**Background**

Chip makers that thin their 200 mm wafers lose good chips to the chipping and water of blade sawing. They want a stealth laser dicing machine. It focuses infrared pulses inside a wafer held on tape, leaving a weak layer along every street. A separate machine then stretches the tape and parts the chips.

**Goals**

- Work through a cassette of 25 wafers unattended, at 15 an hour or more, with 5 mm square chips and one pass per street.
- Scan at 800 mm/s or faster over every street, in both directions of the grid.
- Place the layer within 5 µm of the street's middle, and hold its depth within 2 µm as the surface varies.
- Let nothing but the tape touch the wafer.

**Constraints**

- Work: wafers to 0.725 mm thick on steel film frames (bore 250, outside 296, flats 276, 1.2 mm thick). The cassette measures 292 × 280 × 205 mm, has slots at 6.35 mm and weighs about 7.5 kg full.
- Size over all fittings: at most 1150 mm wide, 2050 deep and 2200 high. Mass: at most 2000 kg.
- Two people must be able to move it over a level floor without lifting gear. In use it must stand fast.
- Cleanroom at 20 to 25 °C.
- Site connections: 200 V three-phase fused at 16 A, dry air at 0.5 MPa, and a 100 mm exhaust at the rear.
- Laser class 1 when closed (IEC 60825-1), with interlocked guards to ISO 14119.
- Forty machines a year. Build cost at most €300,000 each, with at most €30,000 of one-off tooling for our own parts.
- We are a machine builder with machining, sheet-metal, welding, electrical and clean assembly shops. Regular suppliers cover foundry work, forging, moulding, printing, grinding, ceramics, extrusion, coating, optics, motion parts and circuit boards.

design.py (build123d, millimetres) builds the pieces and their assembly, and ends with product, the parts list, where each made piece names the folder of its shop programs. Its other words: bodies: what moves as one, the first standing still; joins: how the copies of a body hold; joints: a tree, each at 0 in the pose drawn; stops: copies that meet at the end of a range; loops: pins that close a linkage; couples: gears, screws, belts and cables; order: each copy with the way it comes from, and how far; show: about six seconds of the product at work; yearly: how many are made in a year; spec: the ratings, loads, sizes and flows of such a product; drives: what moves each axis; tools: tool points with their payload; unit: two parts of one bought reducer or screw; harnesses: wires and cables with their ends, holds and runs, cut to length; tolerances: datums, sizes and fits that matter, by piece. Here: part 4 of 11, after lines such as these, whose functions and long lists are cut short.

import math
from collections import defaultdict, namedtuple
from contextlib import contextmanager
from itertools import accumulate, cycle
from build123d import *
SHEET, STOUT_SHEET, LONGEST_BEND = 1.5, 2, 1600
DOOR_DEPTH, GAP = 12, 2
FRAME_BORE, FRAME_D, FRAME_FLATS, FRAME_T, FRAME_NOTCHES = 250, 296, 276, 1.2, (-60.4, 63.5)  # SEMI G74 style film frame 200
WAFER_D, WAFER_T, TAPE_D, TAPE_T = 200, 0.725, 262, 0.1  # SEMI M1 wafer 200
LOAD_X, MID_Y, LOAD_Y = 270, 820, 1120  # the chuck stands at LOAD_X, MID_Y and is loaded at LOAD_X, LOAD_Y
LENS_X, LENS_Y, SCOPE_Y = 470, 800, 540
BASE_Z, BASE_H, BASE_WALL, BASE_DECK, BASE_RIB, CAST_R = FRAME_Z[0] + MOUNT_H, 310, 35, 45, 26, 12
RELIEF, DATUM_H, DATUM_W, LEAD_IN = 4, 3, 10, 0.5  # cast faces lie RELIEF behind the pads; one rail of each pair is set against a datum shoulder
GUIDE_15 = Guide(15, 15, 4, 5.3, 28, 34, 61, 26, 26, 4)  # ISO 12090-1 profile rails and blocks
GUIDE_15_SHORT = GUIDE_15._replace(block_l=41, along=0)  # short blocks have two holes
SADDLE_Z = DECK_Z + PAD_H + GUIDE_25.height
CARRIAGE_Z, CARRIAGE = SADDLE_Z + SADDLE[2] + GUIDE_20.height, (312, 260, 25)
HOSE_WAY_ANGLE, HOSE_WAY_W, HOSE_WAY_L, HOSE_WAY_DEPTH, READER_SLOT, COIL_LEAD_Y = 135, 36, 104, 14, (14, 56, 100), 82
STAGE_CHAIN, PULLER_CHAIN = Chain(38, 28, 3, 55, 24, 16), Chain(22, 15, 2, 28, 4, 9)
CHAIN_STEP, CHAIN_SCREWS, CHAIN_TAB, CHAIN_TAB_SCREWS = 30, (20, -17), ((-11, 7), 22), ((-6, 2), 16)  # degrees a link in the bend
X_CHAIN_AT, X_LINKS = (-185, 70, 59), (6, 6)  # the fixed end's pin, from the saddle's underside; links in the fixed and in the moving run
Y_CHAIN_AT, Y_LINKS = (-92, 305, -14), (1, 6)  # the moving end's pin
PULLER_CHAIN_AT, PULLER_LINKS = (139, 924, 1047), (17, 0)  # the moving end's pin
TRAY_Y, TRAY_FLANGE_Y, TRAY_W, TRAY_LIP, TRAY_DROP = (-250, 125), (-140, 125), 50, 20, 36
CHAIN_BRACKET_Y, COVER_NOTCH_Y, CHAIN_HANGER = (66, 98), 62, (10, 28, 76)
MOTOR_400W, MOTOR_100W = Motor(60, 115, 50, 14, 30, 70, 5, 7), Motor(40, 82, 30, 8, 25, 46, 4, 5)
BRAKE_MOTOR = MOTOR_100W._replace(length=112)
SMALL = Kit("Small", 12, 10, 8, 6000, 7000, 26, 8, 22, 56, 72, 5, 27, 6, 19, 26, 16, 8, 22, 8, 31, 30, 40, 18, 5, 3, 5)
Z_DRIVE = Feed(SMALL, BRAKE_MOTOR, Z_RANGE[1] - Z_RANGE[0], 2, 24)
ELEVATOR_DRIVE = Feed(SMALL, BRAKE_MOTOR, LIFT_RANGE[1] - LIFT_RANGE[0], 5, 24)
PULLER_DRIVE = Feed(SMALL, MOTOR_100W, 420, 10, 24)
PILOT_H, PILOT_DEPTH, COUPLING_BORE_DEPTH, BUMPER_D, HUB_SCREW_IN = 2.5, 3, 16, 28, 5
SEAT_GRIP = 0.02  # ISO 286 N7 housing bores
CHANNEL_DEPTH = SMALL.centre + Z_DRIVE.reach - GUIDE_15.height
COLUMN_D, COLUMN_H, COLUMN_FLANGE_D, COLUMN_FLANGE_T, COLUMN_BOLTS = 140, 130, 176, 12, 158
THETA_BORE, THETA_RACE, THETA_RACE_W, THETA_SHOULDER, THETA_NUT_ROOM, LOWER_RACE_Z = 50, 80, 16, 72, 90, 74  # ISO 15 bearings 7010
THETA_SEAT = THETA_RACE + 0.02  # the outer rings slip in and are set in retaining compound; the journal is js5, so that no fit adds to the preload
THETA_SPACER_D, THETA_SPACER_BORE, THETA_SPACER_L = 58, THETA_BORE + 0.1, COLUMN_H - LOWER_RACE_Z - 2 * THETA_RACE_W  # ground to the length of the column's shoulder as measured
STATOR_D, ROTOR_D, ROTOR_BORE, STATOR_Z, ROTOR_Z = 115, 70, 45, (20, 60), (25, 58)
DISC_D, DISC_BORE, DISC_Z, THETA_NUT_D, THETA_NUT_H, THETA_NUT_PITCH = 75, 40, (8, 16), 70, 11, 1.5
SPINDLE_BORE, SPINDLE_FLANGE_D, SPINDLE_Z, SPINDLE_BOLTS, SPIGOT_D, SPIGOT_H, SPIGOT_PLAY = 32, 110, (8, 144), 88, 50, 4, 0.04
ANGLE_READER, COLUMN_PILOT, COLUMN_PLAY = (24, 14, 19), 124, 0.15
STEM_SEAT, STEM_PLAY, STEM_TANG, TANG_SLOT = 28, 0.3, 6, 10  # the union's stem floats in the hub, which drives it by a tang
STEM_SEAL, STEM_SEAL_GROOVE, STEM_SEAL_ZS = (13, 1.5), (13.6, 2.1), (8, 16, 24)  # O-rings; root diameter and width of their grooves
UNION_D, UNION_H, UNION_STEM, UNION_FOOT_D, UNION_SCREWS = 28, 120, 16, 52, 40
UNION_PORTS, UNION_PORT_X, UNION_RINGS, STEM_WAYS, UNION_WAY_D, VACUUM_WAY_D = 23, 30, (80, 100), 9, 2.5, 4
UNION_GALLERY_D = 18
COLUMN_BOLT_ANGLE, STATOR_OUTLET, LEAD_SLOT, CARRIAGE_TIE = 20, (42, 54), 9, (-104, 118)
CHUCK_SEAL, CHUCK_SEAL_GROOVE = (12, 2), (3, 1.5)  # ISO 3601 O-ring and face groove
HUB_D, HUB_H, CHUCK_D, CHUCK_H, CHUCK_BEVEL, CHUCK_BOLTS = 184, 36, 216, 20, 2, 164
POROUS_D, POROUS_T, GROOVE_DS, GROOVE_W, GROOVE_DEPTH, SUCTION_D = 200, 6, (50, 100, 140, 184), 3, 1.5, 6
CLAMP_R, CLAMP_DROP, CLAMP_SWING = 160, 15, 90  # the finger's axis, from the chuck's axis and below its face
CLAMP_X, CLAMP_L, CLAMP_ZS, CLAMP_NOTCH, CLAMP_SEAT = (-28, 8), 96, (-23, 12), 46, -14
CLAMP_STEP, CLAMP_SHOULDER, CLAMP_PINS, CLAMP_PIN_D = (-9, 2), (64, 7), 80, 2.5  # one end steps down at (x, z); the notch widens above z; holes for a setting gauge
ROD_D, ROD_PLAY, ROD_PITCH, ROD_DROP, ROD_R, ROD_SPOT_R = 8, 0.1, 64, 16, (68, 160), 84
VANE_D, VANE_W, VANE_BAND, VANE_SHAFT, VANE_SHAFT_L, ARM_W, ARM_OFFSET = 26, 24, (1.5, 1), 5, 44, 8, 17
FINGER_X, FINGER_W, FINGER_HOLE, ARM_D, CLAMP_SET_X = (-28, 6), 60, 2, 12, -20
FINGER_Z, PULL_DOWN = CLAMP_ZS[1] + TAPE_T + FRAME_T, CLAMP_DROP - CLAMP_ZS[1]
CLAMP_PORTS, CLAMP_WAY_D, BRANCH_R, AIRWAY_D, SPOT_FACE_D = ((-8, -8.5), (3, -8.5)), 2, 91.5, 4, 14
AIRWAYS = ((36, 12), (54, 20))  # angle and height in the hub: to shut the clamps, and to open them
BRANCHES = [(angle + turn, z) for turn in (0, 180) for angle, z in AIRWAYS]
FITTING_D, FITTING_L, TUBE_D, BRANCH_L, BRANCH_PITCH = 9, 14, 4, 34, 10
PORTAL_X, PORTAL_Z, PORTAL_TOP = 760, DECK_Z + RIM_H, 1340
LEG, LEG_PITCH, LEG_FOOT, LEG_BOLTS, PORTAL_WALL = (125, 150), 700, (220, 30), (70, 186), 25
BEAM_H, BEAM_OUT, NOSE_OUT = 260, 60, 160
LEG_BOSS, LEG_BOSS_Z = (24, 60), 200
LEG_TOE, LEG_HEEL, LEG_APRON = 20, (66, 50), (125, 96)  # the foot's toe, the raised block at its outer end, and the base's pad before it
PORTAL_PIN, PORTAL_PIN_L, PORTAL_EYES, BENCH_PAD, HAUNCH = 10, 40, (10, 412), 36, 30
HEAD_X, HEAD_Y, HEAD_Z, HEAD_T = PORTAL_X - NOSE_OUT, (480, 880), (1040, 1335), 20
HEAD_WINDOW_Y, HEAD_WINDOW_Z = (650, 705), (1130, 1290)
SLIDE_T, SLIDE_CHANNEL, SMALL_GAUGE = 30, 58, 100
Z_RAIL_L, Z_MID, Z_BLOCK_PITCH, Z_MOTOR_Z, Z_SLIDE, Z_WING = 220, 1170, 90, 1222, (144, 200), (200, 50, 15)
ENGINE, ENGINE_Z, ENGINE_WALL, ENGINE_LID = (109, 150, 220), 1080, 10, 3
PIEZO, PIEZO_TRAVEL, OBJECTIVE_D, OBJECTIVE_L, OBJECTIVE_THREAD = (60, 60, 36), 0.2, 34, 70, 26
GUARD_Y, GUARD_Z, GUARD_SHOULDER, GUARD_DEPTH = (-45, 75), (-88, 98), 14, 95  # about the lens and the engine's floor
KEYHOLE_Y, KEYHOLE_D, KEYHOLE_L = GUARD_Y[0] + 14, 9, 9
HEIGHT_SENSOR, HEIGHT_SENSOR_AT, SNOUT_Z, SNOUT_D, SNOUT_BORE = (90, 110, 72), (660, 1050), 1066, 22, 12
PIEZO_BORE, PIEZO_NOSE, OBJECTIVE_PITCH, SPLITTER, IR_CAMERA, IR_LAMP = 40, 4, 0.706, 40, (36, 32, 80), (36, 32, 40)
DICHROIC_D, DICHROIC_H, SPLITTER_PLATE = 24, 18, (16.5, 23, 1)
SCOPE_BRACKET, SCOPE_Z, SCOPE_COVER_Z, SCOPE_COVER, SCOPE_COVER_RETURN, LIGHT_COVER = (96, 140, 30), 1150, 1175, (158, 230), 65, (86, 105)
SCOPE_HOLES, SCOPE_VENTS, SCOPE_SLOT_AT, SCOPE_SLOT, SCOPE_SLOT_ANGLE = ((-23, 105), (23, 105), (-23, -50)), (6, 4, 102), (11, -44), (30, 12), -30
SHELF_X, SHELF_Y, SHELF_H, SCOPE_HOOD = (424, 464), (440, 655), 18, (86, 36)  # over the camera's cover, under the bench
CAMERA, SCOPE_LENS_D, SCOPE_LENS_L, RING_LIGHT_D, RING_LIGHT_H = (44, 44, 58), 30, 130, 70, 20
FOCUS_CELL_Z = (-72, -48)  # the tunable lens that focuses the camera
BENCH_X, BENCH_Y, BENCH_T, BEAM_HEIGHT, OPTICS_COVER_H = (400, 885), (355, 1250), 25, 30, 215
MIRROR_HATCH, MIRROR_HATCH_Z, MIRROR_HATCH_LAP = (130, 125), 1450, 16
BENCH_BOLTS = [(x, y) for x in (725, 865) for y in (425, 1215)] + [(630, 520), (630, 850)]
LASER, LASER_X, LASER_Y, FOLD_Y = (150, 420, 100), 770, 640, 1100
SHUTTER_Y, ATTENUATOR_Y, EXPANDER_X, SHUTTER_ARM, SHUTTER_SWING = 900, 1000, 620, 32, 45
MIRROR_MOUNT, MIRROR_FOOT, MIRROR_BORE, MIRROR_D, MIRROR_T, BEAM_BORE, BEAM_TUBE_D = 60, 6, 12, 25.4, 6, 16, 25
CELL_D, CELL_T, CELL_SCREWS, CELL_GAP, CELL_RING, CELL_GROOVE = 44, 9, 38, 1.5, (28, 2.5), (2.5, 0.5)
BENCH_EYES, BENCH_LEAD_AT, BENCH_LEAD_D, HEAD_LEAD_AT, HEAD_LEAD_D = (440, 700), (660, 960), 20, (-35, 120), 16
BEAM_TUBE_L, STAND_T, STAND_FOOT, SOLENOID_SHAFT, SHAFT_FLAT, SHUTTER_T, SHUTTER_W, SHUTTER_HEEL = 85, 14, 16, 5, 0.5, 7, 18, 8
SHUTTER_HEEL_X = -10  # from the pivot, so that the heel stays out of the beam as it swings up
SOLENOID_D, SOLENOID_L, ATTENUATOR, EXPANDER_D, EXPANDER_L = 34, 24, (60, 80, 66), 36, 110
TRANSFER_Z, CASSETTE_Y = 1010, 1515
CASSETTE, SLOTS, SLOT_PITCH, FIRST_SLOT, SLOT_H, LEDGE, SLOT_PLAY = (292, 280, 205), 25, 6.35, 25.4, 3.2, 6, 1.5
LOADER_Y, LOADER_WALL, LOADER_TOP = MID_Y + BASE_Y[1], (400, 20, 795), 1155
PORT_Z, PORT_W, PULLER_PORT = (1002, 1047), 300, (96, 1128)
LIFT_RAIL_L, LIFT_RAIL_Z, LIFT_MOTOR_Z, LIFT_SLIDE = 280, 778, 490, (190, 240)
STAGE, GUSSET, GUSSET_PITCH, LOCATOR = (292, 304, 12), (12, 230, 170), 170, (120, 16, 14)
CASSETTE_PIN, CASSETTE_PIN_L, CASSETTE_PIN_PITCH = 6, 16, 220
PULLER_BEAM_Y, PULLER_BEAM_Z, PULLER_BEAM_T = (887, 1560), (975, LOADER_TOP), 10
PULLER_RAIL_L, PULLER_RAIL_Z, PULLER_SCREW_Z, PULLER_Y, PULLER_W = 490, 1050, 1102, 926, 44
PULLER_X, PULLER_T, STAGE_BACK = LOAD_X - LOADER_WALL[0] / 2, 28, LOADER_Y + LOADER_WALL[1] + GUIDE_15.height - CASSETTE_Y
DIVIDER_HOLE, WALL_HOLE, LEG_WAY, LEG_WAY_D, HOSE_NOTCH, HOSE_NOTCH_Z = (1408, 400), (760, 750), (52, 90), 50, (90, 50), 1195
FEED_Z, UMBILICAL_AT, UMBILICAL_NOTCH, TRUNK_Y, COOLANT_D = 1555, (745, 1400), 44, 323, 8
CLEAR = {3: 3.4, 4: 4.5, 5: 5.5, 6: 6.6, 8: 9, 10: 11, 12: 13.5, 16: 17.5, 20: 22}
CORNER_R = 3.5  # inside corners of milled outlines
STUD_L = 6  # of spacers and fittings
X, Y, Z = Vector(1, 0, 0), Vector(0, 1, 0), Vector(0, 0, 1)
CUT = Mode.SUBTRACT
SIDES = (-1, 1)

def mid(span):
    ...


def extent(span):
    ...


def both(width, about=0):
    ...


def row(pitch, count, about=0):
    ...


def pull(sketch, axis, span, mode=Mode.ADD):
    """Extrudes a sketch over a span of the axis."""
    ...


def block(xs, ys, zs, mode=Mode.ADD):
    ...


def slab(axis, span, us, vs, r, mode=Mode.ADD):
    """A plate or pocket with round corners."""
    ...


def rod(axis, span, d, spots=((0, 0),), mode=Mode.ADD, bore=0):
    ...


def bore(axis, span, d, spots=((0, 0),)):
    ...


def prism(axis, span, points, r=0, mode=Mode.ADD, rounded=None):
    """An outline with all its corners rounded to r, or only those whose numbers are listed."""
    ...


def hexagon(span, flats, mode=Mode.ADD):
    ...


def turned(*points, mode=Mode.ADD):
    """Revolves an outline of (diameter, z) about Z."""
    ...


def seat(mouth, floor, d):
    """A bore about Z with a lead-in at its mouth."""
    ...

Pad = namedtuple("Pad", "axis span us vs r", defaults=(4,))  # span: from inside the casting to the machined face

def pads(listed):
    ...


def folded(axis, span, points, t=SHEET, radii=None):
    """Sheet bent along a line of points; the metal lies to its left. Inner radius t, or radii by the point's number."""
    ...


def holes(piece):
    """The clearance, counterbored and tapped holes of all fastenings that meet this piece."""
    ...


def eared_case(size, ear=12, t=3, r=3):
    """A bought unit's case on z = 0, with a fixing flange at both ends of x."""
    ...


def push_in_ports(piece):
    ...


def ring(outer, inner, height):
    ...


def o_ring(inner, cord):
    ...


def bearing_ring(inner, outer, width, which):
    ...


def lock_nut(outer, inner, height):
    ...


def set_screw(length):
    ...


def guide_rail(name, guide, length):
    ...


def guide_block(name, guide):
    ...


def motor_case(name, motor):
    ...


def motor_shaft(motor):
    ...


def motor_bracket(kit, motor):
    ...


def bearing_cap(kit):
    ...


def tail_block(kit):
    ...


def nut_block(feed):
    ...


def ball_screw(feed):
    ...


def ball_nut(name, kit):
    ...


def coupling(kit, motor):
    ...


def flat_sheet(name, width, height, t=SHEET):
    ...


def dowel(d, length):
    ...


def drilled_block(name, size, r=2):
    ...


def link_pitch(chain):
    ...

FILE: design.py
def chain_half(name, chain, links):
    """An end bracket with its run of links, as far as the middle of the bend."""
    pitch, floor, inside = link_pitch(chain), -chain.h / 2, chain.w - 2 * chain.wall
    pins = [Vector(k * pitch, 0) for k in range(links)]
    pins += [Vector(links * pitch, chain.radius) + Vector(0, -chain.radius).rotate(Axis.Z, turn) for turn in range(0, 91, CHAIN_STEP)]
    places = [Pos((a + b) / 2) * Rot(0, 0, math.degrees(math.atan2((b - a).Y, (b - a).X))) for a, b in zip(pins, pins[1:])]
    with BuildPart() as p:
        for first, sunk in ((0, 0), (1, chain.wall / 3)):  # outer and inner cheeks
            with BuildSketch(mode=Mode.PRIVATE) as cheeks, Locations(*places[first::2]):
                SlotCenterToCenter(pitch, chain.h - 1 - sunk)
            for side in SIDES:
                pull(cheeks.sketch, X, (side * inside / 2, side * (chain.w / 2 - sunk)))
        with BuildSketch(mode=Mode.PRIVATE) as bars, Locations(*places), GridLocations(0, chain.h - chain.wall, 1, 2):
            Rectangle(pitch / 3, chain.wall)
        pull(bars.sketch, X, both(chain.w))
        for side in SIDES:
            bore(X, (side * (chain.w / 2 - 0.5), side * chain.w / 2), chain.h / 3, [(pin.X, pin.Y) for pin in pins[1:-1]])
        block(both(chain.w), (0, (links + 4) * pitch), (chain.radius, 2 * chain.radius), CUT)
        block(both(chain.w), (-chain.lug, 0), (floor, 0))
        block(both(inside), (-chain.lug, 0), (floor + chain.wall, 0), CUT)
        block(both(chain.w / 5), (-chain.lug - chain.tongue, 2 - chain.lug), both(2, floor + chain.wall + 0.5))
        if chain is PULLER_CHAIN:
            block((chain.w / 2, chain.w / 2 + chain.wall), CHAIN_TAB[0], (floor, CHAIN_TAB[1]))
        holes(name)
    return p.part


def make_x_chain_fixed_half():
    return chain_half("X chain fixed half", STAGE_CHAIN, X_LINKS[0])


def make_x_chain_moving_half():
    return chain_half("X chain moving half", STAGE_CHAIN, X_LINKS[1])


def make_y_chain_fixed_half():
    return chain_half("Y chain fixed half", STAGE_CHAIN, Y_LINKS[0])


def make_y_chain_moving_half():
    return chain_half("Y chain moving half", STAGE_CHAIN, Y_LINKS[1])


def make_puller_chain_fixed_half():
    return chain_half("Puller chain fixed half", PULLER_CHAIN, PULLER_LINKS[0])


def make_puller_chain_moving_half():
    return chain_half("Puller chain moving half", PULLER_CHAIN, PULLER_LINKS[1])


def make_chain_tray():
    """Its origin is on the saddle's side, level with the floor that the chain lies on."""
    t = STOUT_SHEET
    with BuildPart() as p:
        folded(Y, TRAY_Y, [(0, -TRAY_DROP), (0, 0), (t - TRAY_W, 0), (t - TRAY_W, TRAY_LIP)], t)
        block((-3 * t, 0), (TRAY_Y[0], TRAY_FLANGE_Y[0]), (-TRAY_DROP, 0), CUT)  # clears the Y buffer
        holes("Chain tray")
    return p.part


def make_chain_bracket():
    """Its origin is on the carriage's side, level with its underside."""
    t, top = STOUT_SHEET, SADDLE_Z + X_CHAIN_AT[2] + 2 * STAGE_CHAIN.radius + STAGE_CHAIN.h / 2 - CARRIAGE_Z
    with BuildPart() as p:
        folded(Y, CHAIN_BRACKET_Y, [(0, t), (0, top + t), (X_CHAIN_AT[0] + (CARRIAGE[0] - STAGE_CHAIN.w) / 2, top + t)], t)
        holes("Chain bracket")
    return p.part


def make_chain_hanger():
    return drilled_block("Chain hanger", CHAIN_HANGER[::-1])


# ======== Rotary table, chuck and frame clamps

COLUMN_SPIGOT = [(COLUMN_PILOT - COLUMN_PLAY - 2 * LEAD_IN, -PILOT_H), (COLUMN_PILOT - COLUMN_PLAY, LEAD_IN - PILOT_H), (COLUMN_PILOT - COLUMN_PLAY, 0)]


def make_table_column():
    race, shoulder = THETA_SEAT, THETA_SHOULDER
    with BuildPart() as p:
        turned((shoulder, -PILOT_H), *COLUMN_SPIGOT, (COLUMN_FLANGE_D, 0), (COLUMN_FLANGE_D, COLUMN_FLANGE_T), (COLUMN_D, COLUMN_FLANGE_T), (COLUMN_D, COLUMN_H), (shoulder, COLUMN_H))
        seat(-PILOT_H, STATOR_Z[1], STATOR_D)
        bore(Z, (0, LOWER_RACE_Z), THETA_NUT_ROOM)
        seat(LOWER_RACE_Z, LOWER_RACE_Z + THETA_RACE_W, race)
        seat(COLUMN_H, COLUMN_H - THETA_RACE_W, race)
        for angle in (HOSE_WAY_ANGLE, 180):  # for the leads of stator and encoder
            with Locations(Pos(0, 0, -PILOT_H) * Rot(0, 0, angle)):
                Box(COLUMN_FLANGE_D, LEAD_SLOT, LEAD_SLOT + PILOT_H, align=(Align.MIN, Align.CENTER, Align.MIN), mode=CUT)
        holes("Table column")
    return p.part


SPINDLE_SHANK = [(DISC_BORE - 2, SPINDLE_Z[0]), (DISC_BORE, SPINDLE_Z[0] + 1), (DISC_BORE, DISC_Z[1]), (ROTOR_BORE - 1, DISC_Z[1]),
                 (ROTOR_BORE, DISC_Z[1] + LEAD_IN), (ROTOR_BORE, ROTOR_Z[1]), (THETA_BORE - 2, ROTOR_Z[1]),
                 (THETA_BORE, ROTOR_Z[1] + 1), (THETA_BORE, COLUMN_H), (THETA_SPACER_D, COLUMN_H), (THETA_SPACER_D, COLUMN_H + 2)]


def make_table_spindle():
    low, top = SPINDLE_Z
    with BuildPart() as p:
        turned((SPINDLE_BORE, low), *SPINDLE_SHANK, (SPINDLE_FLANGE_D, SPINDLE_SHANK[-1][1]), (SPINDLE_FLANGE_D, top), (SPINDLE_BORE, top))
        seat(top, top - SPIGOT_H - 1, SPIGOT_D)
        holes("Table spindle")
    return p.part


def make_table_inner_ring():
    return bearing_ring(THETA_BORE, THETA_RACE, THETA_RACE_W, "inner")


def make_table_outer_ring():
    return bearing_ring(THETA_BORE, THETA_RACE, THETA_RACE_W, "outer")


def make_table_spacer():
    """The lock nut clamps both inner rings hard against it; the balls then carry only the preload that is ground into the pair."""
    return ring(THETA_SPACER_D, THETA_SPACER_BORE, THETA_SPACER_L)


def make_table_lock_nut():
    return lock_nut(THETA_NUT_D, THETA_BORE, THETA_NUT_H)


def make_table_motor_stator():
    with BuildPart() as p:
        rod(Z, (0, extent(STATOR_Z)), STATOR_D - 0.05, bore=ROTOR_D + 1.5)
        slab(Z, (0.5 - STATOR_Z[0], 0), STATOR_OUTLET, both(extent(STATOR_OUTLET)), 2)  # potted outlet of its lead
    return p.part


def make_table_motor_rotor():
    return ring(ROTOR_D, ROTOR_BORE + 0.05, extent(ROTOR_Z))


def make_table_encoder_ring():
    with BuildPart() as p:
        rod(Z, (0, extent(DISC_Z)), DISC_D)
        seat(extent(DISC_Z), 0, DISC_BORE + 0.05)
    return p.part


def make_table_encoder_head():
    return drilled_block("Table encoder head", ANGLE_READER, 1)


def make_rotary_union_body():
    """Its three push-in ports face +x: vacuum in the middle, and air to shut and to open the clamps."""
    port_z = -HOSE_WAY_DEPTH / 2
    with BuildPart() as p:
        rod(Z, (-HOSE_WAY_DEPTH, 0), UNION_FOOT_D - SPIGOT_PLAY)
        rod(Z, (0, UNION_H), UNION_D)
        rod(X, (0, UNION_PORT_X), FITTING_D + 1, [(y, port_z) for y in row(UNION_PORTS / 2, 3)])
        bore(Z, (UNION_H / 2, UNION_H), UNION_STEM)
        bore(X, (-VACUUM_WAY_D, UNION_PORT_X), VACUUM_WAY_D + 0.5, [(0, port_z)])
        bore(Z, (port_z, UNION_H), VACUUM_WAY_D)
        for y, z in zip(both(UNION_PORTS), UNION_RINGS):
            bore(X, (-UNION_WAY_D, UNION_PORT_X), UNION_WAY_D + 0.5, [(y, port_z)])
            bore(Z, (port_z, z), UNION_WAY_D, [(0, y)])
            bore(Y, (0, y), UNION_WAY_D + 0.5, [(0, z)])  # each riser opens into its own gallery, and passes outside the other
            bore(Z, both(2 * AIRWAY_D, z), UNION_GALLERY_D)
        holes("Rotary union body")
    return p.part


def make_rotary_union_stem():
    hub_z, d, nose_d = SPINDLE_Z[1], UNION_STEM - 0.05, UNION_STEM - STEM_PLAY
    low, neck, top = UNION_H / 2, UNION_H + 5, hub_z + STEM_SEAT - 1
    with BuildPart() as p:
        turned((0, low), (d, low), (d, neck), (nose_d, neck), (nose_d, top - LEAD_IN), (nose_d - 2 * LEAD_IN, top), (0, top))
        with BuildSketch(Plane.XY.offset(top)):
            SlotOverall(TANG_SLOT - 2 * STEM_PLAY, SUCTION_D - STEM_PLAY)
        extrude(amount=STEM_TANG)
        bore(Z, (low, top + STEM_TANG), VACUUM_WAY_D)
        for side, inlet, (_, z) in zip(SIDES, UNION_RINGS, AIRWAYS):
            outlet = hub_z + z
            bore(Z, (inlet, outlet), UNION_WAY_D, [(0, side * STEM_WAYS / 2)])
            bore(Y, (side * (STEM_WAYS - 2) / 2, side * UNION_STEM), UNION_WAY_D + 0.5, [(0, inlet), (0, outlet)])
            rod(Z, both(AIRWAY_D - 0.5, outlet), UNION_STEM, bore=UNION_STEM - 2, mode=CUT)
        for z in STEM_SEAL_ZS:
            rod(Z, both(STEM_SEAL_GROOVE[1], hub_z + z), UNION_STEM, bore=STEM_SEAL_GROOVE[0], mode=CUT)
    return p.part


def make_stem_seal():
    return o_ring(*STEM_SEAL)


def make_chuck_seal():
    return o_ring(*CHUCK_SEAL)


ROD_Z = HUB_H + CHUCK_H - CLAMP_DROP - ROD_DROP
HUB_SPIGOT = [(SPIGOT_D - SPIGOT_PLAY - 2 * LEAD_IN, -SPIGOT_H), (SPIGOT_D - SPIGOT_PLAY, LEAD_IN - SPIGOT_H), (SPIGOT_D - SPIGOT_PLAY, 0)]


def make_table_hub():
    with BuildPart() as p:
        turned((SUCTION_D, -SPIGOT_H), *HUB_SPIGOT, (HUB_D, 0), (HUB_D, HUB_H), (SUCTION_D, HUB_H))
        seat(-SPIGOT_H, STEM_SEAT, UNION_STEM)
        with BuildSketch(Plane.XY.offset(STEM_SEAT)):  # for the stem's tang
            SlotOverall(TANG_SLOT, SUCTION_D)
        extrude(amount=HUB_H - STEM_SEAT, mode=CUT)
        rod(Z, (HUB_H - CHUCK_SEAL_GROOVE[1], HUB_H), CHUCK_SEAL[0] + 2 * CHUCK_SEAL_GROOVE[0], bore=CHUCK_SEAL[0], mode=CUT)
        for axis in (X, Y):
            for side in SIDES:
                bore(axis, (side * ROD_R[0], side * HUB_D / 2), ROD_D, [(u, ROD_Z) for u in both(ROD_PITCH)])
                bore(axis, (side * ROD_SPOT_R, side * HUB_D / 2), ROD_D + 2, [(u, ROD_Z) for u in both(ROD_PITCH)])
        with Locations(*[Rot(0, 0, angle) * Pos(BRANCH_R, 0, z) * Rot(0, 90, 0) for angle, z in BRANCHES]):
            Cylinder(SPOT_FACE_D / 2, 2, align=(Align.CENTER, Align.CENTER, Align.MIN), mode=CUT)
            Cylinder(AIRWAY_D / 2, BRANCH_R, align=(Align.CENTER, Align.CENTER, Align.MAX), mode=CUT)  # airways from the union's stem
        holes("Table hub")
    return p.part


def make_chuck_body():
    floor = CHUCK_H - POROUS_T
    with BuildPart() as p:
        turned((SUCTION_D, 0), (CHUCK_D, 0), (CHUCK_D, CHUCK_H - CHUCK_BEVEL), (CHUCK_D - 2 * CHUCK_BEVEL, CHUCK_H), (POROUS_D, CHUCK_H), (POROUS_D, floor), (SUCTION_D, floor))
        for d in GROOVE_DS:  # suction grooves
            rod(Z, (floor - GROOVE_DEPTH, floor), d + GROOVE_W, bore=d - GROOVE_W, mode=CUT)
        with Locations((0, 0, floor - GROOVE_DEPTH / 2)), PolarLocations(0, 2, 45, 180):
            Box(GROOVE_DS[-1], GROOVE_W, GROOVE_DEPTH, mode=CUT)
        holes("Chuck body")
    return p.part


def make_porous_disc():
    with BuildPart() as p:
        rod(Z, (0, POROUS_T), POROUS_D - 0.1)
    return p.part


def make_clamp_rod():
    return dowel(ROD_D + SEAT_GRIP, extent(ROD_R))


def clamp_body(name, port_side):
    """The frame rests on the long bar at its inner side."""
    top, (step_x, step_z), (shoulder_w, shoulder_z) = FINGER_Z - FRAME_T, CLAMP_STEP, CLAMP_SHOULDER
    with BuildPart() as p:
        slab(Z, (CLAMP_ZS[0], top), CLAMP_X, both(CLAMP_L), 1.5)
        slab(Z, (CLAMP_ZS[0], top), (CLAMP_SEAT, CLAMP_L), both(CLAMP_NOTCH), 4.5, CUT)
        slab(Z, (shoulder_z, top), (step_x, CLAMP_L), both(shoulder_w), 4.5, CUT)
        block((step_x, CLAMP_L), (0, CLAMP_L), (step_z, top), CUT)
        bore(Z, (top - 5, top), CLAMP_PIN_D, [(mid((CLAMP_X[0], step_x)), y) for y in both(CLAMP_PINS)])
        bore(X, CLAMP_X, ROD_D + ROD_PLAY, [(y, -ROD_DROP) for y in both(ROD_PITCH)])
        bore(Y, (0, port_side * CLAMP_L / 2), TUBE_D + 1, CLAMP_PORTS)  # the tubes pass to the actuator's foot
        holes(name)
    return p.part


def make_left_clamp_body():
    return clamp_body("Left clamp body", 1)


def make_right_clamp_body():
    return clamp_body("Right clamp body", -1)


def clamp_actuator_case(name, port_side):
    """Its foot has two push-in ports at one end; their ways end under the vane."""
    xs, port_z, foot = [x for x, _ in CLAMP_PORTS], CLAMP_PORTS[0][1], CLAMP_NOTCH - 1
    with BuildPart() as p:
        slab(Z, (CLAMP_ZS[0] + 5, port_z + TUBE_D / 2), (xs[0] - 3.5, xs[1] + 3.5), both(foot), 1)
        for side in SIDES:  # two halves with a seam between them
            rod(Y, (side * VANE_BAND[0] / 2, side * VANE_W / 2), VANE_D)
        rod(Y, both(VANE_BAND[0]), VANE_D - 2 * VANE_BAND[1])
        block((CLAMP_SEAT, 0), both(VANE_W), (CLAMP_ZS[0] + 5, CLAMP_SHOULDER[1]))
        bore(Y, both(VANE_W), VANE_SHAFT + 0.05)
        bore(Y, (0, port_side * foot / 2), CLAMP_WAY_D, CLAMP_PORTS)
        holes(name)
    return p.part


def make_left_clamp_actuator_case():
    return clamp_actuator_case("Left clamp actuator case", 1)


def make_right_clamp_actuator_case():
    return clamp_actuator_case("Right clamp actuator case", -1)


def make_clamp_actuator_shaft():
    return dowel(VANE_SHAFT - 0.02, VANE_SHAFT_L)


def make_clamp_arm():
    with BuildPart() as p:
        rod(Y, both(ARM_W), ARM_D)
        block(both(ARM_D), both(ARM_W), (0, FINGER_Z))
        bore(Y, both(ARM_W), VANE_SHAFT)
        holes("Clamp arm")
    return p.part


def make_clamp_plate():
    """Its bar presses the frame; its leg reaches past the actuator to the arm."""
    (tip, heel), root, half, leg = FINGER_X, CLAMP_SEAT - 1, FINGER_W / 2, both(ARM_W + 1, ARM_OFFSET)
    with BuildPart() as p:
        prism(Z, (0, SHEET), [(tip, -half), (root, -half), (root, leg[0]), (heel, leg[0]), (heel, leg[1]), (root, leg[1]), (root, half), (tip, half)], 2)
        bore(Z, (0, SHEET), FINGER_HOLE, [(mid((tip, root)), y) for y in row(FINGER_W / 4, 4)])
        holes("Clamp plate")
    return p.part


def make_air_fitting():
    with BuildPart() as p:
        hexagon((0, 4), FITTING_D)
        rod(Z, (4, FITTING_L), FITTING_D - 0.5)
        rod(Z, (-STUD_L, 0), 5)
        bore(Z, (-STUD_L, FITTING_L), 2.5)
    return p.part


def make_branch_fitting():
    fork = BRANCH_L - FITTING_L - 6
    with BuildPart() as p:
        hexagon((0, 5), FITTING_D + 1)
        rod(Z, (5, fork), FITTING_D - 1)
        slab(Z, (fork, fork + 10), both(BRANCH_PITCH + FITTING_D + 1), both(FITTING_D + 1), 4.5)
        rod(Z, (fork, BRANCH_L), FITTING_D, [(u, 0) for u in both(BRANCH_PITCH)])
        rod(Z, (-STUD_L, 0), 5)
        bore(Z, (-STUD_L, fork + 5), 2.5)
        block(both(BRANCH_PITCH), both(2), (fork + 3, fork + 5), CUT)
        bore(Z, (fork + 3, BRANCH_L), 2.5, [(u, 0) for u in both(BRANCH_PITCH)])
    return p.part


# ======== Portal, Z axis and head. The head's plates have x to the right, y up and z toward the service door.

PORTAL_H = PORTAL_TOP - PORTAL_Z
PORTAL_PADS = [
    *[Pad(Z, (LEG_FOOT[1], 0), (0, LEG[0]), both(LEG_FOOT[0], y), CAST_R) for y in both(LEG_PITCH)],
    *[Pad(Z, (PORTAL_H - 2 * RELIEF, PORTAL_H), both(BENCH_PAD, x - PORTAL_X), both(BENCH_PAD, y - MID_Y), 8) for x, y in BENCH_BOLTS],
    Pad(X, (2 * RELIEF - NOSE_OUT, -NOSE_OUT), both(extent(HEAD_Y) - 16, mid(HEAD_Y) - MID_Y), both(BEAM_H - 20, PORTAL_H - BEAM_H / 2), 8),
]


def portal_window():
    slab(X, (-2 * NOSE_OUT, 0), [y - MID_Y for y in HEAD_WINDOW_Y], [z - PORTAL_Z for z in HEAD_WINDOW_Z], CAST_R, CUT)


def make_portal():
    wall, (depth, width) = PORTAL_WALL, LEG
    beam_z, beam_y, nose_y = (PORTAL_H - BEAM_H, PORTAL_H - RELIEF), both(LEG_PITCH + width), [y - MID_Y for y in HEAD_Y]
    room_z = (beam_z[0] + wall, beam_z[1] - wall)
    with BuildPart() as p:
        slab(Z, beam_z, (-BEAM_OUT, depth), beam_y, 8)
        slab(Z, beam_z, (RELIEF - NOSE_OUT, 0), nose_y, 8)
        pads(PORTAL_PADS)
        for side, y in zip(SIDES, both(LEG_PITCH)):
            inner = y - side * width / 2
            outer = y + side * (width / 2 + LEG_TOE)
            slab(Z, (0, beam_z[0]), (0, depth), both(width, y), 8)
            slab(Z, (RELIEF, LEG_FOOT[1] - RELIEF), (-LEG_TOE, wall), (inner + side * LEG_TOE / 2, outer), 6)
            slab(Z, (RELIEF, LEG_HEEL[1]), (-LEG_TOE, LEG_TOE / 2), (outer - side * LEG_HEEL[0], outer), 6)
            slab(X, (-RELIEF, 0), both(LEG_BOSS[0], inner + side * LEG_BOSS[0]), both(LEG_BOSS[1], LEG_BOSS_Z), 4)  # cast boss
            prism(X, both(depth - 2 * wall, depth / 2), [(inner, beam_z[0]), (inner, beam_z[0] - HAUNCH), (inner - side * HAUNCH, beam_z[0])])
            slab(X, (wall, depth), both(width - 2 * wall, y), (LEG_FOOT[1], beam_z[0]), CAST_R, CUT)  # open at the back
        cell = (extent(beam_y) - wall) / 4
        for y in row(cell, 4):
            slab(X, (wall - BEAM_OUT, depth), both(cell - wall, y), room_z, CAST_R, CUT)
        for ys in ((nose_y[0] + wall, -cell - wall / 2), (wall / 2 - cell, -wall / 2)):
            slab(X, (wall + RELIEF - NOSE_OUT, 0), ys, room_z, CAST_R, CUT)
        portal_window()
        bore(Y, both(width, LEG_PITCH / 2), LEG_WAY_D, [LEG_WAY])  # for the Y motor's cables
        holes("Portal")
    return p.part


def make_portal_pin():
    return dowel(PORTAL_PIN, PORTAL_PIN_L)


def on_head(ys, zs):
    return [LENS_Y - y for y in ys], [z - Z_MID for z in zs]


def make_head_plate():
    with BuildPart() as p:
        slab(Z, (-HEAD_T, 0), *on_head(HEAD_Y, HEAD_Z), 4)
        slab(Z, (-HEAD_T, 0), *on_head(HEAD_WINDOW_Y, HEAD_WINDOW_Z), 6, CUT)
        holes("Head plate")
    return p.part


def make_z_rail():
    return guide_rail("Z rail", GUIDE_15, Z_RAIL_L)


def make_z_block():
    return guide_block("Z block", GUIDE_15_SHORT)


def make_small_motor_bracket():
    return motor_bracket(SMALL, MOTOR_100W)


def make_small_bearing_cap():
    return bearing_cap(SMALL)


def make_small_tail_block():
    return tail_block(SMALL)


def make_small_nut_block():
    return nut_block(Z_DRIVE)


def make_small_inner_ring():
    return bearing_ring(SMALL.journal, SMALL.race, SMALL.race_w, "inner")


def make_small_outer_ring():
    return bearing_ring(SMALL.journal, SMALL.race, SMALL.race_w, "outer")


def make_small_thrust_inner_ring():  # the pair's two rings as one
    return bearing_ring(SMALL.journal, SMALL.race, 2 * SMALL.race_w, "inner")


def make_small_thrust_outer_ring():  # the pair's two rings as one
    return bearing_ring(SMALL.journal, SMALL.race, 2 * SMALL.race_w, "outer")


def make_small_lock_nut():
    return lock_nut(SMALL.lock, SMALL.journal, SMALL.lock_l)


def make_small_coupling():
    return coupling(SMALL, MOTOR_100W)


def make_small_set_screw():
    return set_screw(SMALL.grub)


def make_buffer_ring():
    return ring(BUMPER_D, SMALL.d + 2, SMALL.gap)


def make_z_screw():
    return ball_screw(Z_DRIVE)


def make_z_nut():
    return ball_nut("Z nut", SMALL)


def make_brake_motor_case():
    return motor_case("Brake motor case", BRAKE_MOTOR)


def make_brake_motor_shaft():
    return motor_shaft(BRAKE_MOTOR)


def channelled_slide(size):
    slab(Z, (0, SLIDE_T), both(size[0]), both(size[1]), 2)
    block(both(SLIDE_CHANNEL), both(size[1]), (0, CHANNEL_DEPTH), CUT)


def make_z_slide():
    (reach, height, t), edge, low = Z_WING, Z_SLIDE[0] / 2, -Z_SLIDE[1] / 2
    wing = [(SLIDE_CHANNEL, low), (reach, low), (reach, low + height), (edge, low + height), (edge, 0), (SLIDE_CHANNEL, 0)]
    with BuildPart() as p:
        channelled_slide(Z_SLIDE)
        prism(Z, (SLIDE_T - t, SLIDE_T), wing, 9, rounded=(1, 2, 3))
        holes("Z slide")
    return p.part


ENGINE_BACK = HEAD_X - HEAD_T - GUIDE_15.height - SLIDE_T - LENS_X  # from the lens's axis
ENGINE_FRONT = ENGINE_BACK - ENGINE[0]


def make_head_housing():
    _, width, height = ENGINE
    with BuildPart() as p:
        slab(X, (ENGINE_FRONT, ENGINE_BACK), both(width), (0, height), 2)
        slab(X, (ENGINE_FRONT, ENGINE_BACK - ENGINE_WALL), both(width - 2 * ENGINE_WALL), (ENGINE_WALL, height - ENGINE_WALL), 11, CUT)
        bore(Z, (0, ENGINE_WALL), BEAM_BORE)
        bore(Z, (height - ENGINE_WALL, height), BEAM_TUBE_D + 2)
        bore(Y, (-width / 2, 0), HEAD_LEAD_D, [HEAD_LEAD_AT])
        holes("Head housing")
    return p.part


def make_head_lid():
    return flat_sheet("Head lid", *ENGINE[1:], ENGINE_LID)


def make_lens_guard():
    (y0, y1), (z0, z1), wing_top = GUARD_Y, GUARD_Z, -32
    edge = y0 + 2 * SHEET
    with BuildPart() as p:
        prism(X, (-SHEET, 0), [(edge, z0), (y1, z0), (y1, z1), (y1 - 12, z1), (edge + 12, GUARD_SHOULDER), (edge, GUARD_SHOULDER)])
        folded(Z, (z0, wing_top), [(-SHEET, 0), (-SHEET, y0), (GUARD_DEPTH, y0)])
        bore(X, (-SHEET, 0), KEYHOLE_D, [(KEYHOLE_Y, ENGINE_WALL / 2 - KEYHOLE_L)])  # keyhole
        block((-SHEET, 0), both(CLEAR[4], KEYHOLE_Y), (ENGINE_WALL / 2 - KEYHOLE_L, ENGINE_WALL / 2), CUT)
        holes("Lens guard")
    return p.part


def splitter_plate(z, side, reach, port):
    """A plate at 45 degrees across the beam, which joins a port on that side of y to the lens below."""
    bore(Y, (0, side * reach), port, [(0, z)])
    with Locations(Pos(0, 0, z) * Rot(side * 45, 0, 0)):
        Box(*SPLITTER_PLATE)


def make_beam_splitter():
    """Two cubes in one case. The lower one's half mirror turns the lamp's light down; the upper one's dichroic turns the wafer's image into the camera."""
    with BuildPart() as p:
        eared_case((SPLITTER, SPLITTER, 2 * SPLITTER))
        bore(Z, (0, 2 * SPLITTER), BEAM_BORE)
        for side, z in zip(SIDES, both(SPLITTER, SPLITTER)):
            splitter_plate(z, side, SPLITTER / 2, BEAM_BORE - 2)
        holes("Beam splitter")
    return p.part


def side_looker(name, size, side):
    """A unit with its window near the top, on that side of y."""
    with BuildPart() as p:
        eared_case(size)
        bore(Y, both(4, side * size[1] / 2), BEAM_BORE - 2, [(0, size[2] - SPLITTER / 2)])
        holes(name)
    return p.part


def make_infrared_camera():
    return side_looker("Infrared camera", IR_CAMERA, -1)


def make_infrared_lamp():
    return side_looker("Infrared lamp", IR_LAMP, 1)


def make_piezo_case():
    with BuildPart() as p:
        slab(Z, (-PIEZO[2], 0), both(PIEZO[0]), both(PIEZO[1]), 3)
        bore(Z, (-PIEZO[2], 0), BEAM_BORE)
        bore(Z, (-PIEZO[2], PIEZO_TRAVEL - PIEZO_NOSE), PIEZO_BORE + 0.1)
        bore(Y, (-PIEZO[1] / 2, 0), SNOUT_BORE, [(0, SNOUT_Z - ENGINE_Z)])  # port for the height sensor's beam
        holes("Piezo case")
    return p.part


DICHROIC_Z = SNOUT_Z - ENGINE_Z + PIEZO[2] + PIEZO_NOSE  # the height sensor's beam, over the carrier's foot


def make_piezo_carrier():
    with BuildPart() as p:
        rod(Z, (0, PIEZO[2]), PIEZO_BORE, bore=BEAM_BORE)
        bore(Z, (0, STUD_L), OBJECTIVE_THREAD)
        bore(Z, (0, DICHROIC_Z + DICHROIC_H / 2), DICHROIC_D)
        bore(Y, (-PIEZO_BORE, 0), SNOUT_BORE, [(0, DICHROIC_Z)])
    return p.part


def make_focus_dichroic():
    """It turns the height sensor's beam down through the objective, and its reflection back into the sensor."""
    with BuildPart() as p:
        rod(Z, both(DICHROIC_H), DICHROIC_D - 0.05, bore=BEAM_BORE)
        splitter_plate(0, -1, DICHROIC_D / 2, SNOUT_BORE)
    return p.part


def make_objective():
    d, tip, top = OBJECTIVE_D, -OBJECTIVE_L, STUD_L - 1
    with BuildPart() as p:
        turned((0, tip + 1), (d - 14, tip + 1), (d - 14, tip), (d - 10, tip), (d, tip + 8), (d, 0), (OBJECTIVE_THREAD, 0), (OBJECTIVE_THREAD, top), (0, top))
    return p.part


def make_height_sensor():
    depth, width, height = HEIGHT_SENSOR
    snout = (HEIGHT_SENSOR_AT[0] - LENS_Y + PIEZO[1] / 2 + 0.5, 0)
    with BuildPart() as p:
        slab(Z, (0, depth), both(width), both(height), 2)
        slab(Z, (0, 4), both(width - 20), (0, height / 2 + 30), 3)
        rod(X, snout, SNOUT_D, [(SNOUT_Z - HEIGHT_SENSOR_AT[1], ENGINE_BACK)], bore=SNOUT_BORE)
        rod(Z, (depth, depth + 2), 6, [(-width / 2 + 6, 0), (width / 2 - 6, 0), *((u, 6 - height / 2) for u in both(width / 2))])  # the screws of its lid
        rod(X, (width / 2, width / 2 + 3), 5.5, [(v, depth - 14) for v in row(18, 3, 8)])  # and those of its end
        block((-width / 2, -width / 6), (height / 2 - 7, height / 2), (depth / 2, depth), CUT)  # the step beside the head
        holes("Height sensor")
    return p.part


def make_camera_bracket():
    width, reach, t = SCOPE_BRACKET
    back = HEAD_X - HEAD_T - LENS_X
    with BuildPart() as p:
        slab(Z, both(t), (back - reach, back), both(width), 2)
        bore(Z, both(t), SCOPE_LENS_D + 2)
        slab(Z, both(t), (back - 62, back - 22), both(width - 36), 8, CUT)
        holes("Camera bracket")
    return p.part


def make_alignment_camera():
    with BuildPart() as p:
        eared_case(CAMERA)
        rod(Z, (-SCOPE_LENS_L, 0), SCOPE_LENS_D)
        rod(Z, FOCUS_CELL_Z, SCOPE_LENS_D + 1)
        bore(Z, (-SCOPE_LENS_L, 2 - SCOPE_LENS_L), SCOPE_LENS_D - 6)
        holes("Alignment camera")
    return p.part


def make_ring_light():
    return ring(RING_LIGHT_D, SCOPE_LENS_D, RING_LIGHT_H)

def make_camera_cover():
    (depth, height), (vent_pitch, vent_count, vent_v), u = SCOPE_COVER, SCOPE_VENTS, SCOPE_BRACKET[0] / 2 + SHEET
    with BuildPart() as p:
        folded(Y, both(height), [(u, 1), (u, depth), (-u, depth), (-u, depth - SCOPE_COVER_RETURN)])
        with BuildSketch(Plane.XY.offset(depth)):
            with Locations(*SCOPE_HOLES):
                Circle(CLEAR[5] / 2)
            with Locations((0, vent_v)), GridLocations(vent_pitch, 1, vent_count, 1):
                Circle(SHEET)
            with Locations(SCOPE_SLOT_AT):
                RectangleRounded(*SCOPE_SLOT, 2, rotation=SCOPE_SLOT_ANGLE)
        extrude(amount=-SHEET, mode=CUT)
        holes("Camera cover")
    return p.part


def make_light_cover():
    width, height = LIGHT_COVER
    with BuildPart() as p:
        folded(X, both(width), [(0, SHEET), (-height, SHEET), (-height, -10)])
    return p.part


def make_camera_shelf():
    """Its origin is the outer corner under the bench."""
    with BuildPart() as p:
        folded(Y, both(extent(SHELF_Y)), [(extent(SHELF_X), 0), (0, 0), (0, -SHELF_H)])
        holes("Camera shelf")
    return p.part


def make_camera_hood():
    """It hangs from the shelf and shuts the gap over the camera's cover against the room lamp."""
    half, depth = SCOPE_HOOD[0] / 2, SCOPE_HOOD[1]
    with BuildPart() as p:
        folded(Z, (SCOPE_COVER_Z + SCOPE_COVER[1] / 2 + GAP + SHEET - PORTAL_TOP, 0), [(depth, half), (0, half), (0, -half), (depth, -half)])
    return p.part


# ======== Laser bench

def make_optics_bench():
    with BuildPart() as p:
        slab(Z, (-BENCH_T, 0), both(extent(BENCH_X)), both(extent(BENCH_Y)), 4)
        bore(Z, (-BENCH_T, 0), BEAM_TUBE_D, [(LENS_X - mid(BENCH_X), LENS_Y - mid(BENCH_Y))])
        bore(Z, (-BENCH_T, 0), BENCH_LEAD_D, [(BENCH_LEAD_AT[0] - mid(BENCH_X), BENCH_LEAD_AT[1] - mid(BENCH_Y))])
        holes("Optics bench")
    return p.part


def make_beam_tube():
    with BuildPart() as p:
        rod(Z, (0, BEAM_TUBE_L), BEAM_TUBE_D + 3 * SEAT_GRIP)
        chamfer(p.edges().filter_by(GeomType.CIRCLE), LEAD_IN)
        bore(Z, (0, BEAM_TUBE_L), BEAM_BORE)
    return p.part


def make_laser_head():
    with BuildPart() as p:
        eared_case(LASER, 16, 8, 6)
        rod(Y, (LASER[1] / 2, LASER[1] / 2 + 12), 30, [(0, BEAM_HEIGHT)], bore=8)
        push_in_ports("Laser head")
        holes("Laser head")
    return p.part


def optics_stand(name, width, opening):
    u, top, foot, bevel = width / 2, BEAM_HEIGHT + width / 2, 8, 4
    half = [(u + STAND_FOOT, 0), (u + STAND_FOOT, foot), (u, foot), (u, top - bevel), (u - bevel, top)]
    with BuildPart() as p:
        prism(Y, both(STAND_T), half + [(-x, z) for x, z in half[::-1]], CORNER_R, rounded=(2, -3))
        bore(Y, both(STAND_T), opening, [(0, BEAM_HEIGHT)])
        holes(name)
    return p.part


def make_shutter_stand():
    return optics_stand("Shutter stand", SOLENOID_D + 2, SOLENOID_SHAFT + 2)


def make_expander_stand():
    return optics_stand("Expander stand", EXPANDER_D + 12, EXPANDER_D)


def make_beam_expander():
    return ring(EXPANDER_D - 0.05, BEAM_BORE, EXPANDER_L)


def make_shutter_solenoid_case():
    with BuildPart() as p:
        rod(Z, (-SOLENOID_L, 0), SOLENOID_D)
        bore(Z, (4 - SOLENOID_L, 0), SOLENOID_SHAFT + 0.05)
        holes("Shutter solenoid case")
    return p.part


def make_shutter_solenoid_shaft():
    length = SOLENOID_L + STAND_T + 6
    with BuildPart() as p:
        add(dowel(SOLENOID_SHAFT - 0.02, length))
        block((SOLENOID_SHAFT / 2 - SHAFT_FLAT, SOLENOID_SHAFT), both(SOLENOID_SHAFT), (length - SHUTTER_T - 1, length), CUT)  # for the blade's set screw
    return p.part


def make_shutter_blade():
    """It opens upward. Its heel stands just over the bench, so that its own weight cannot carry it out of the beam."""
    with BuildPart() as p:
        with BuildSketch() as outline:
            SlotCenterPoint((-SHUTTER_ARM / 2, 0), (0, 0), SHUTTER_W)
            with Locations((SHUTTER_HEEL_X, 0)):
                RectangleRounded(SHUTTER_HEEL, BEAM_HEIGHT - 0.5, 2, align=(Align.CENTER, Align.MAX))
            fillet(outline.vertices().sort_by_distance((SHUTTER_HEEL_X, -SHUTTER_W / 2))[:2], CORNER_R)
            Circle(SOLENOID_SHAFT / 2, mode=CUT)
        extrude(amount=SHUTTER_T)
        holes("Shutter blade")
    return p.part


def make_attenuator():
    with BuildPart() as p:
        eared_case(ATTENUATOR)
        bore(Y, both(ATTENUATOR[1]), BEAM_BORE, [(0, BEAM_HEIGHT)])
        holes("Attenuator")
    return p.part


MIRROR_TIP, MIRROR_SET_BACK = MIRROR_MOUNT / 2 - 6, CELL_GAP * math.sqrt(2)


def make_mirror_mount():
    half, tip, back = MIRROR_MOUNT / 2, MIRROR_TIP, MIRROR_SET_BACK
    with BuildPart() as p:
        block(both(MIRROR_MOUNT), both(MIRROR_MOUNT), (0, MIRROR_FOOT))
        prism(Z, (0, BEAM_HEIGHT + tip), [(-half, -half), (tip - back, -half), (tip - back, -tip), (-tip, tip - back), (-half, tip - back)])
        for axis in (X, Y):
            bore(axis, (-half, half), MIRROR_BORE, [(0, BEAM_HEIGHT)])
        holes("Mirror mount")
    return p.part


def make_drop_mirror_mount():
    half, tip, back = MIRROR_MOUNT / 2, MIRROR_TIP, MIRROR_SET_BACK
    outline = [(back - tip, 0), (half + STAND_FOOT, 0), (half + STAND_FOOT, MIRROR_FOOT), (half, MIRROR_FOOT), (half, BEAM_HEIGHT + tip),
               (back + tip, BEAM_HEIGHT + tip), (back - tip, BEAM_HEIGHT - tip)]
    with BuildPart() as p:
        prism(X, both(2 * tip), outline)
        bore(Y, (-half, half), MIRROR_BORE, [(0, BEAM_HEIGHT)])
        bore(Z, (0, MIRROR_MOUNT), MIRROR_BORE)
        holes("Drop mirror mount")
    return p.part


def make_mirror_cell():
    """Three screws draw it against an O-ring and so tilt the mirror, whose face lies level with z = 0."""
    with BuildPart() as p:
        rod(Z, (0, CELL_T), CELL_D)
        bore(Z, (0, MIRROR_T), MIRROR_D + 0.1)
        rod(Z, (0, CELL_GROOVE[1]), CELL_RING[0] + 2 * CELL_GROOVE[0], bore=CELL_RING[0], mode=CUT)
        holes("Mirror cell")
    return p.part


def make_mirror_ring():
    return o_ring(*CELL_RING)


def make_mirror():
    with BuildPart() as p:
        rod(Z, (0, MIRROR_T), MIRROR_D)
    return p.part


def make_optics_cover():
    u, (width, height) = extent(BENCH_X) / 2 + SHEET, [side - 2 * MIRROR_HATCH_LAP for side in MIRROR_HATCH]
    with BuildPart() as p:
        folded(Y, both(extent(BENCH_Y)), [(u, -BENCH_T), (u, OPTICS_COVER_H), (-u, OPTICS_COVER_H), (-u, -BENCH_T)])
        slab(X, (-u, SHEET - u), both(width, LENS_Y - mid(BENCH_Y)), both(height, MIRROR_HATCH_Z - PORTAL_TOP - BENCH_T), 6, CUT)  # to the last mirror
        holes("Optics cover")
    return p.part


def make_mirror_hatch():
    return flat_sheet("Mirror hatch", *MIRROR_HATCH)


def make_optics_cover_end():
    return flat_sheet("Optics cover end", extent(BENCH_X), OPTICS_COVER_H - SHEET)


def make_optics_cover_back():
    height, notch = OPTICS_COVER_H - SHEET, UMBILICAL_AT[1] - PORTAL_TOP - BENCH_T + UMBILICAL_NOTCH / 2
    with BuildPart() as p:
        slab(Z, (0, SHEET), both(extent(BENCH_X)), both(height), 2)
        slab(Z, (0, SHEET), both(UMBILICAL_NOTCH, UMBILICAL_AT[0] - mid(BENCH_X)), both(2 * notch, -height / 2), 20, CUT)  # for the laser's cable and hoses
    return p.part


# ======== Loader: elevator, puller, centring rails and pick-up

def make_loader_wall():
    """Its origin is on the face toward the cassette, at the height where frames pass."""
    width, t, height = LOADER_WALL
    top, (sill, lintel) = LOADER_TOP - TRANSFER_Z, [z - TRANSFER_Z for z in PORT_Z]
    with BuildPart() as p:
        slab(Y, (-t, 0), both(width), (top - height, top), 2)
        slab(Y, (-t, 0), (-width, PORT_W / 2), (sill, lintel), 6, CUT)
        slab(Y, (-t, 0), (-width, PULLER_PORT[0] - width / 2), (sill, PULLER_PORT[1] - TRANSFER_Z), 6, CUT)
        holes("Loader wall")
    return p.part


def make_elevator_rail():
    return guide_rail("Elevator rail", GUIDE_15, LIFT_RAIL_L)


def make_elevator_block():
    return guide_block("Elevator block", GUIDE_15)


def make_elevator_screw():
    return ball_screw(ELEVATOR_DRIVE)


def make_elevator_nut():
    return ball_nut("Elevator nut", SMALL)


def make_elevator_slide():
    with BuildPart() as p:
        channelled_slide(LIFT_SLIDE)
        holes("Elevator slide")
    return p.part


def make_stage_gusset():
    t, reach, drop = GUSSET
    with BuildPart() as p:
        prism(X, both(t), [(0, 0), (0, -drop), (24, -drop), (reach, -24), (reach, 0)], 2)
        holes("Stage gusset")
    return p.part


def make_cassette_stage():
    width, depth, t = STAGE
    with BuildPart() as p:
        slab(Z, (-t, 0), both(width), (STAGE_BACK, STAGE_BACK + depth), 4)
        bore(Z, (-t, 0), CASSETTE_PIN - SEAT_GRIP, [(x, 0) for x in both(CASSETTE_PIN_PITCH)])
        holes("Cassette stage")
    return p.part


def make_cassette_pin():
    return dowel(CASSETTE_PIN, CASSETTE_PIN_L)


def make_cassette_guide():
    with BuildPart() as p:
        block(both(LOCATOR[0]), both(LOCATOR[1]), (0, LOCATOR[2]))
        chamfer(p.edges().filter_by(Axis.X).group_by(Axis.Z)[-1].sort_by(Axis.Y)[0], 3)
        holes("Cassette guide")
    return p.part


def make_cassette():
    width, depth, height = CASSETTE
    plate = 6
    with BuildPart() as p:
        block(both(width), both(depth), (0, height))
        block(both(FRAME_FLATS - 2 * LEDGE), both(depth), (plate, height - plate), CUT)
        with BuildSketch(Plane.XZ), Locations(*[(0, FIRST_SLOT + k * SLOT_PITCH + SLOT_H / 2) for k in range(SLOTS)]):
            Rectangle(FRAME_FLATS + SLOT_PLAY, SLOT_H)
        extrude(amount=depth / 2, both=True, mode=CUT)
        block(both(width), (FRAME_FLATS / 2 + 0.5, depth / 2), (0, height))  # the back wall sets the frames' depth
        slab(Y, both(16), both(130), (height - plate, height + 32), 2)  # handle
        slab(Y, both(16), both(110), (height, height + 24), 2, CUT)
        bore(Z, (0, plate), CASSETTE_PIN + 0.3, [(x, 0) for x in both(CASSETTE_PIN_PITCH)])
    return p.part


def make_film_frame():
    with BuildPart() as p:
        with BuildSketch():
            Circle(FRAME_D / 2)
            Rectangle(FRAME_FLATS, FRAME_FLATS, mode=Mode.INTERSECT)
            Circle(FRAME_BORE / 2, mode=CUT)
            with Locations(*[(x, FRAME_FLATS / 2) for x in FRAME_NOTCHES]):
                RegularPolygon(14, 3, rotation=30, mode=CUT)
        extrude(amount=FRAME_T)
    return p.part


def make_dicing_tape():
    with BuildPart() as p:
        rod(Z, (-TAPE_T, 0), TAPE_D)
    return p.part


def make_stretched_tape():
    face = [(0, PULL_DOWN), (CHUCK_D - 2, PULL_DOWN), (FRAME_BORE - 2, 0), (TAPE_D, 0)]
    with BuildPart() as p:
        turned(*face, *[(d, z - TAPE_T) for d, z in face[::-1]])
    return p.part


def make_wafer():
    with BuildPart() as p:
        with BuildSketch():
            Circle(WAFER_D / 2)
            with Locations((0, WAFER_D / 2)):
                RegularPolygon(1, 4, mode=CUT)
        extrude(amount=WAFER_T)
    return p.part


def make_puller_beam():
    return flat_sheet("Puller beam", extent(PULLER_BEAM_Y), extent(PULLER_BEAM_Z), PULLER_BEAM_T)


def make_puller_rail():
    return guide_rail("Puller rail", GUIDE_15, PULLER_RAIL_L)


def make_puller_block():
    return guide_block("Puller block", GUIDE_15)


def make_puller_screw():
    return ball_screw(PULLER_DRIVE)


def make_puller_nut():
    return ball_nut("Puller nut", SMALL)


def make_puller_motor_case():
    return motor_case("Puller motor case", MOTOR_100W)


def make_puller_motor_shaft():
    return motor_shaft(MOTOR_100W)
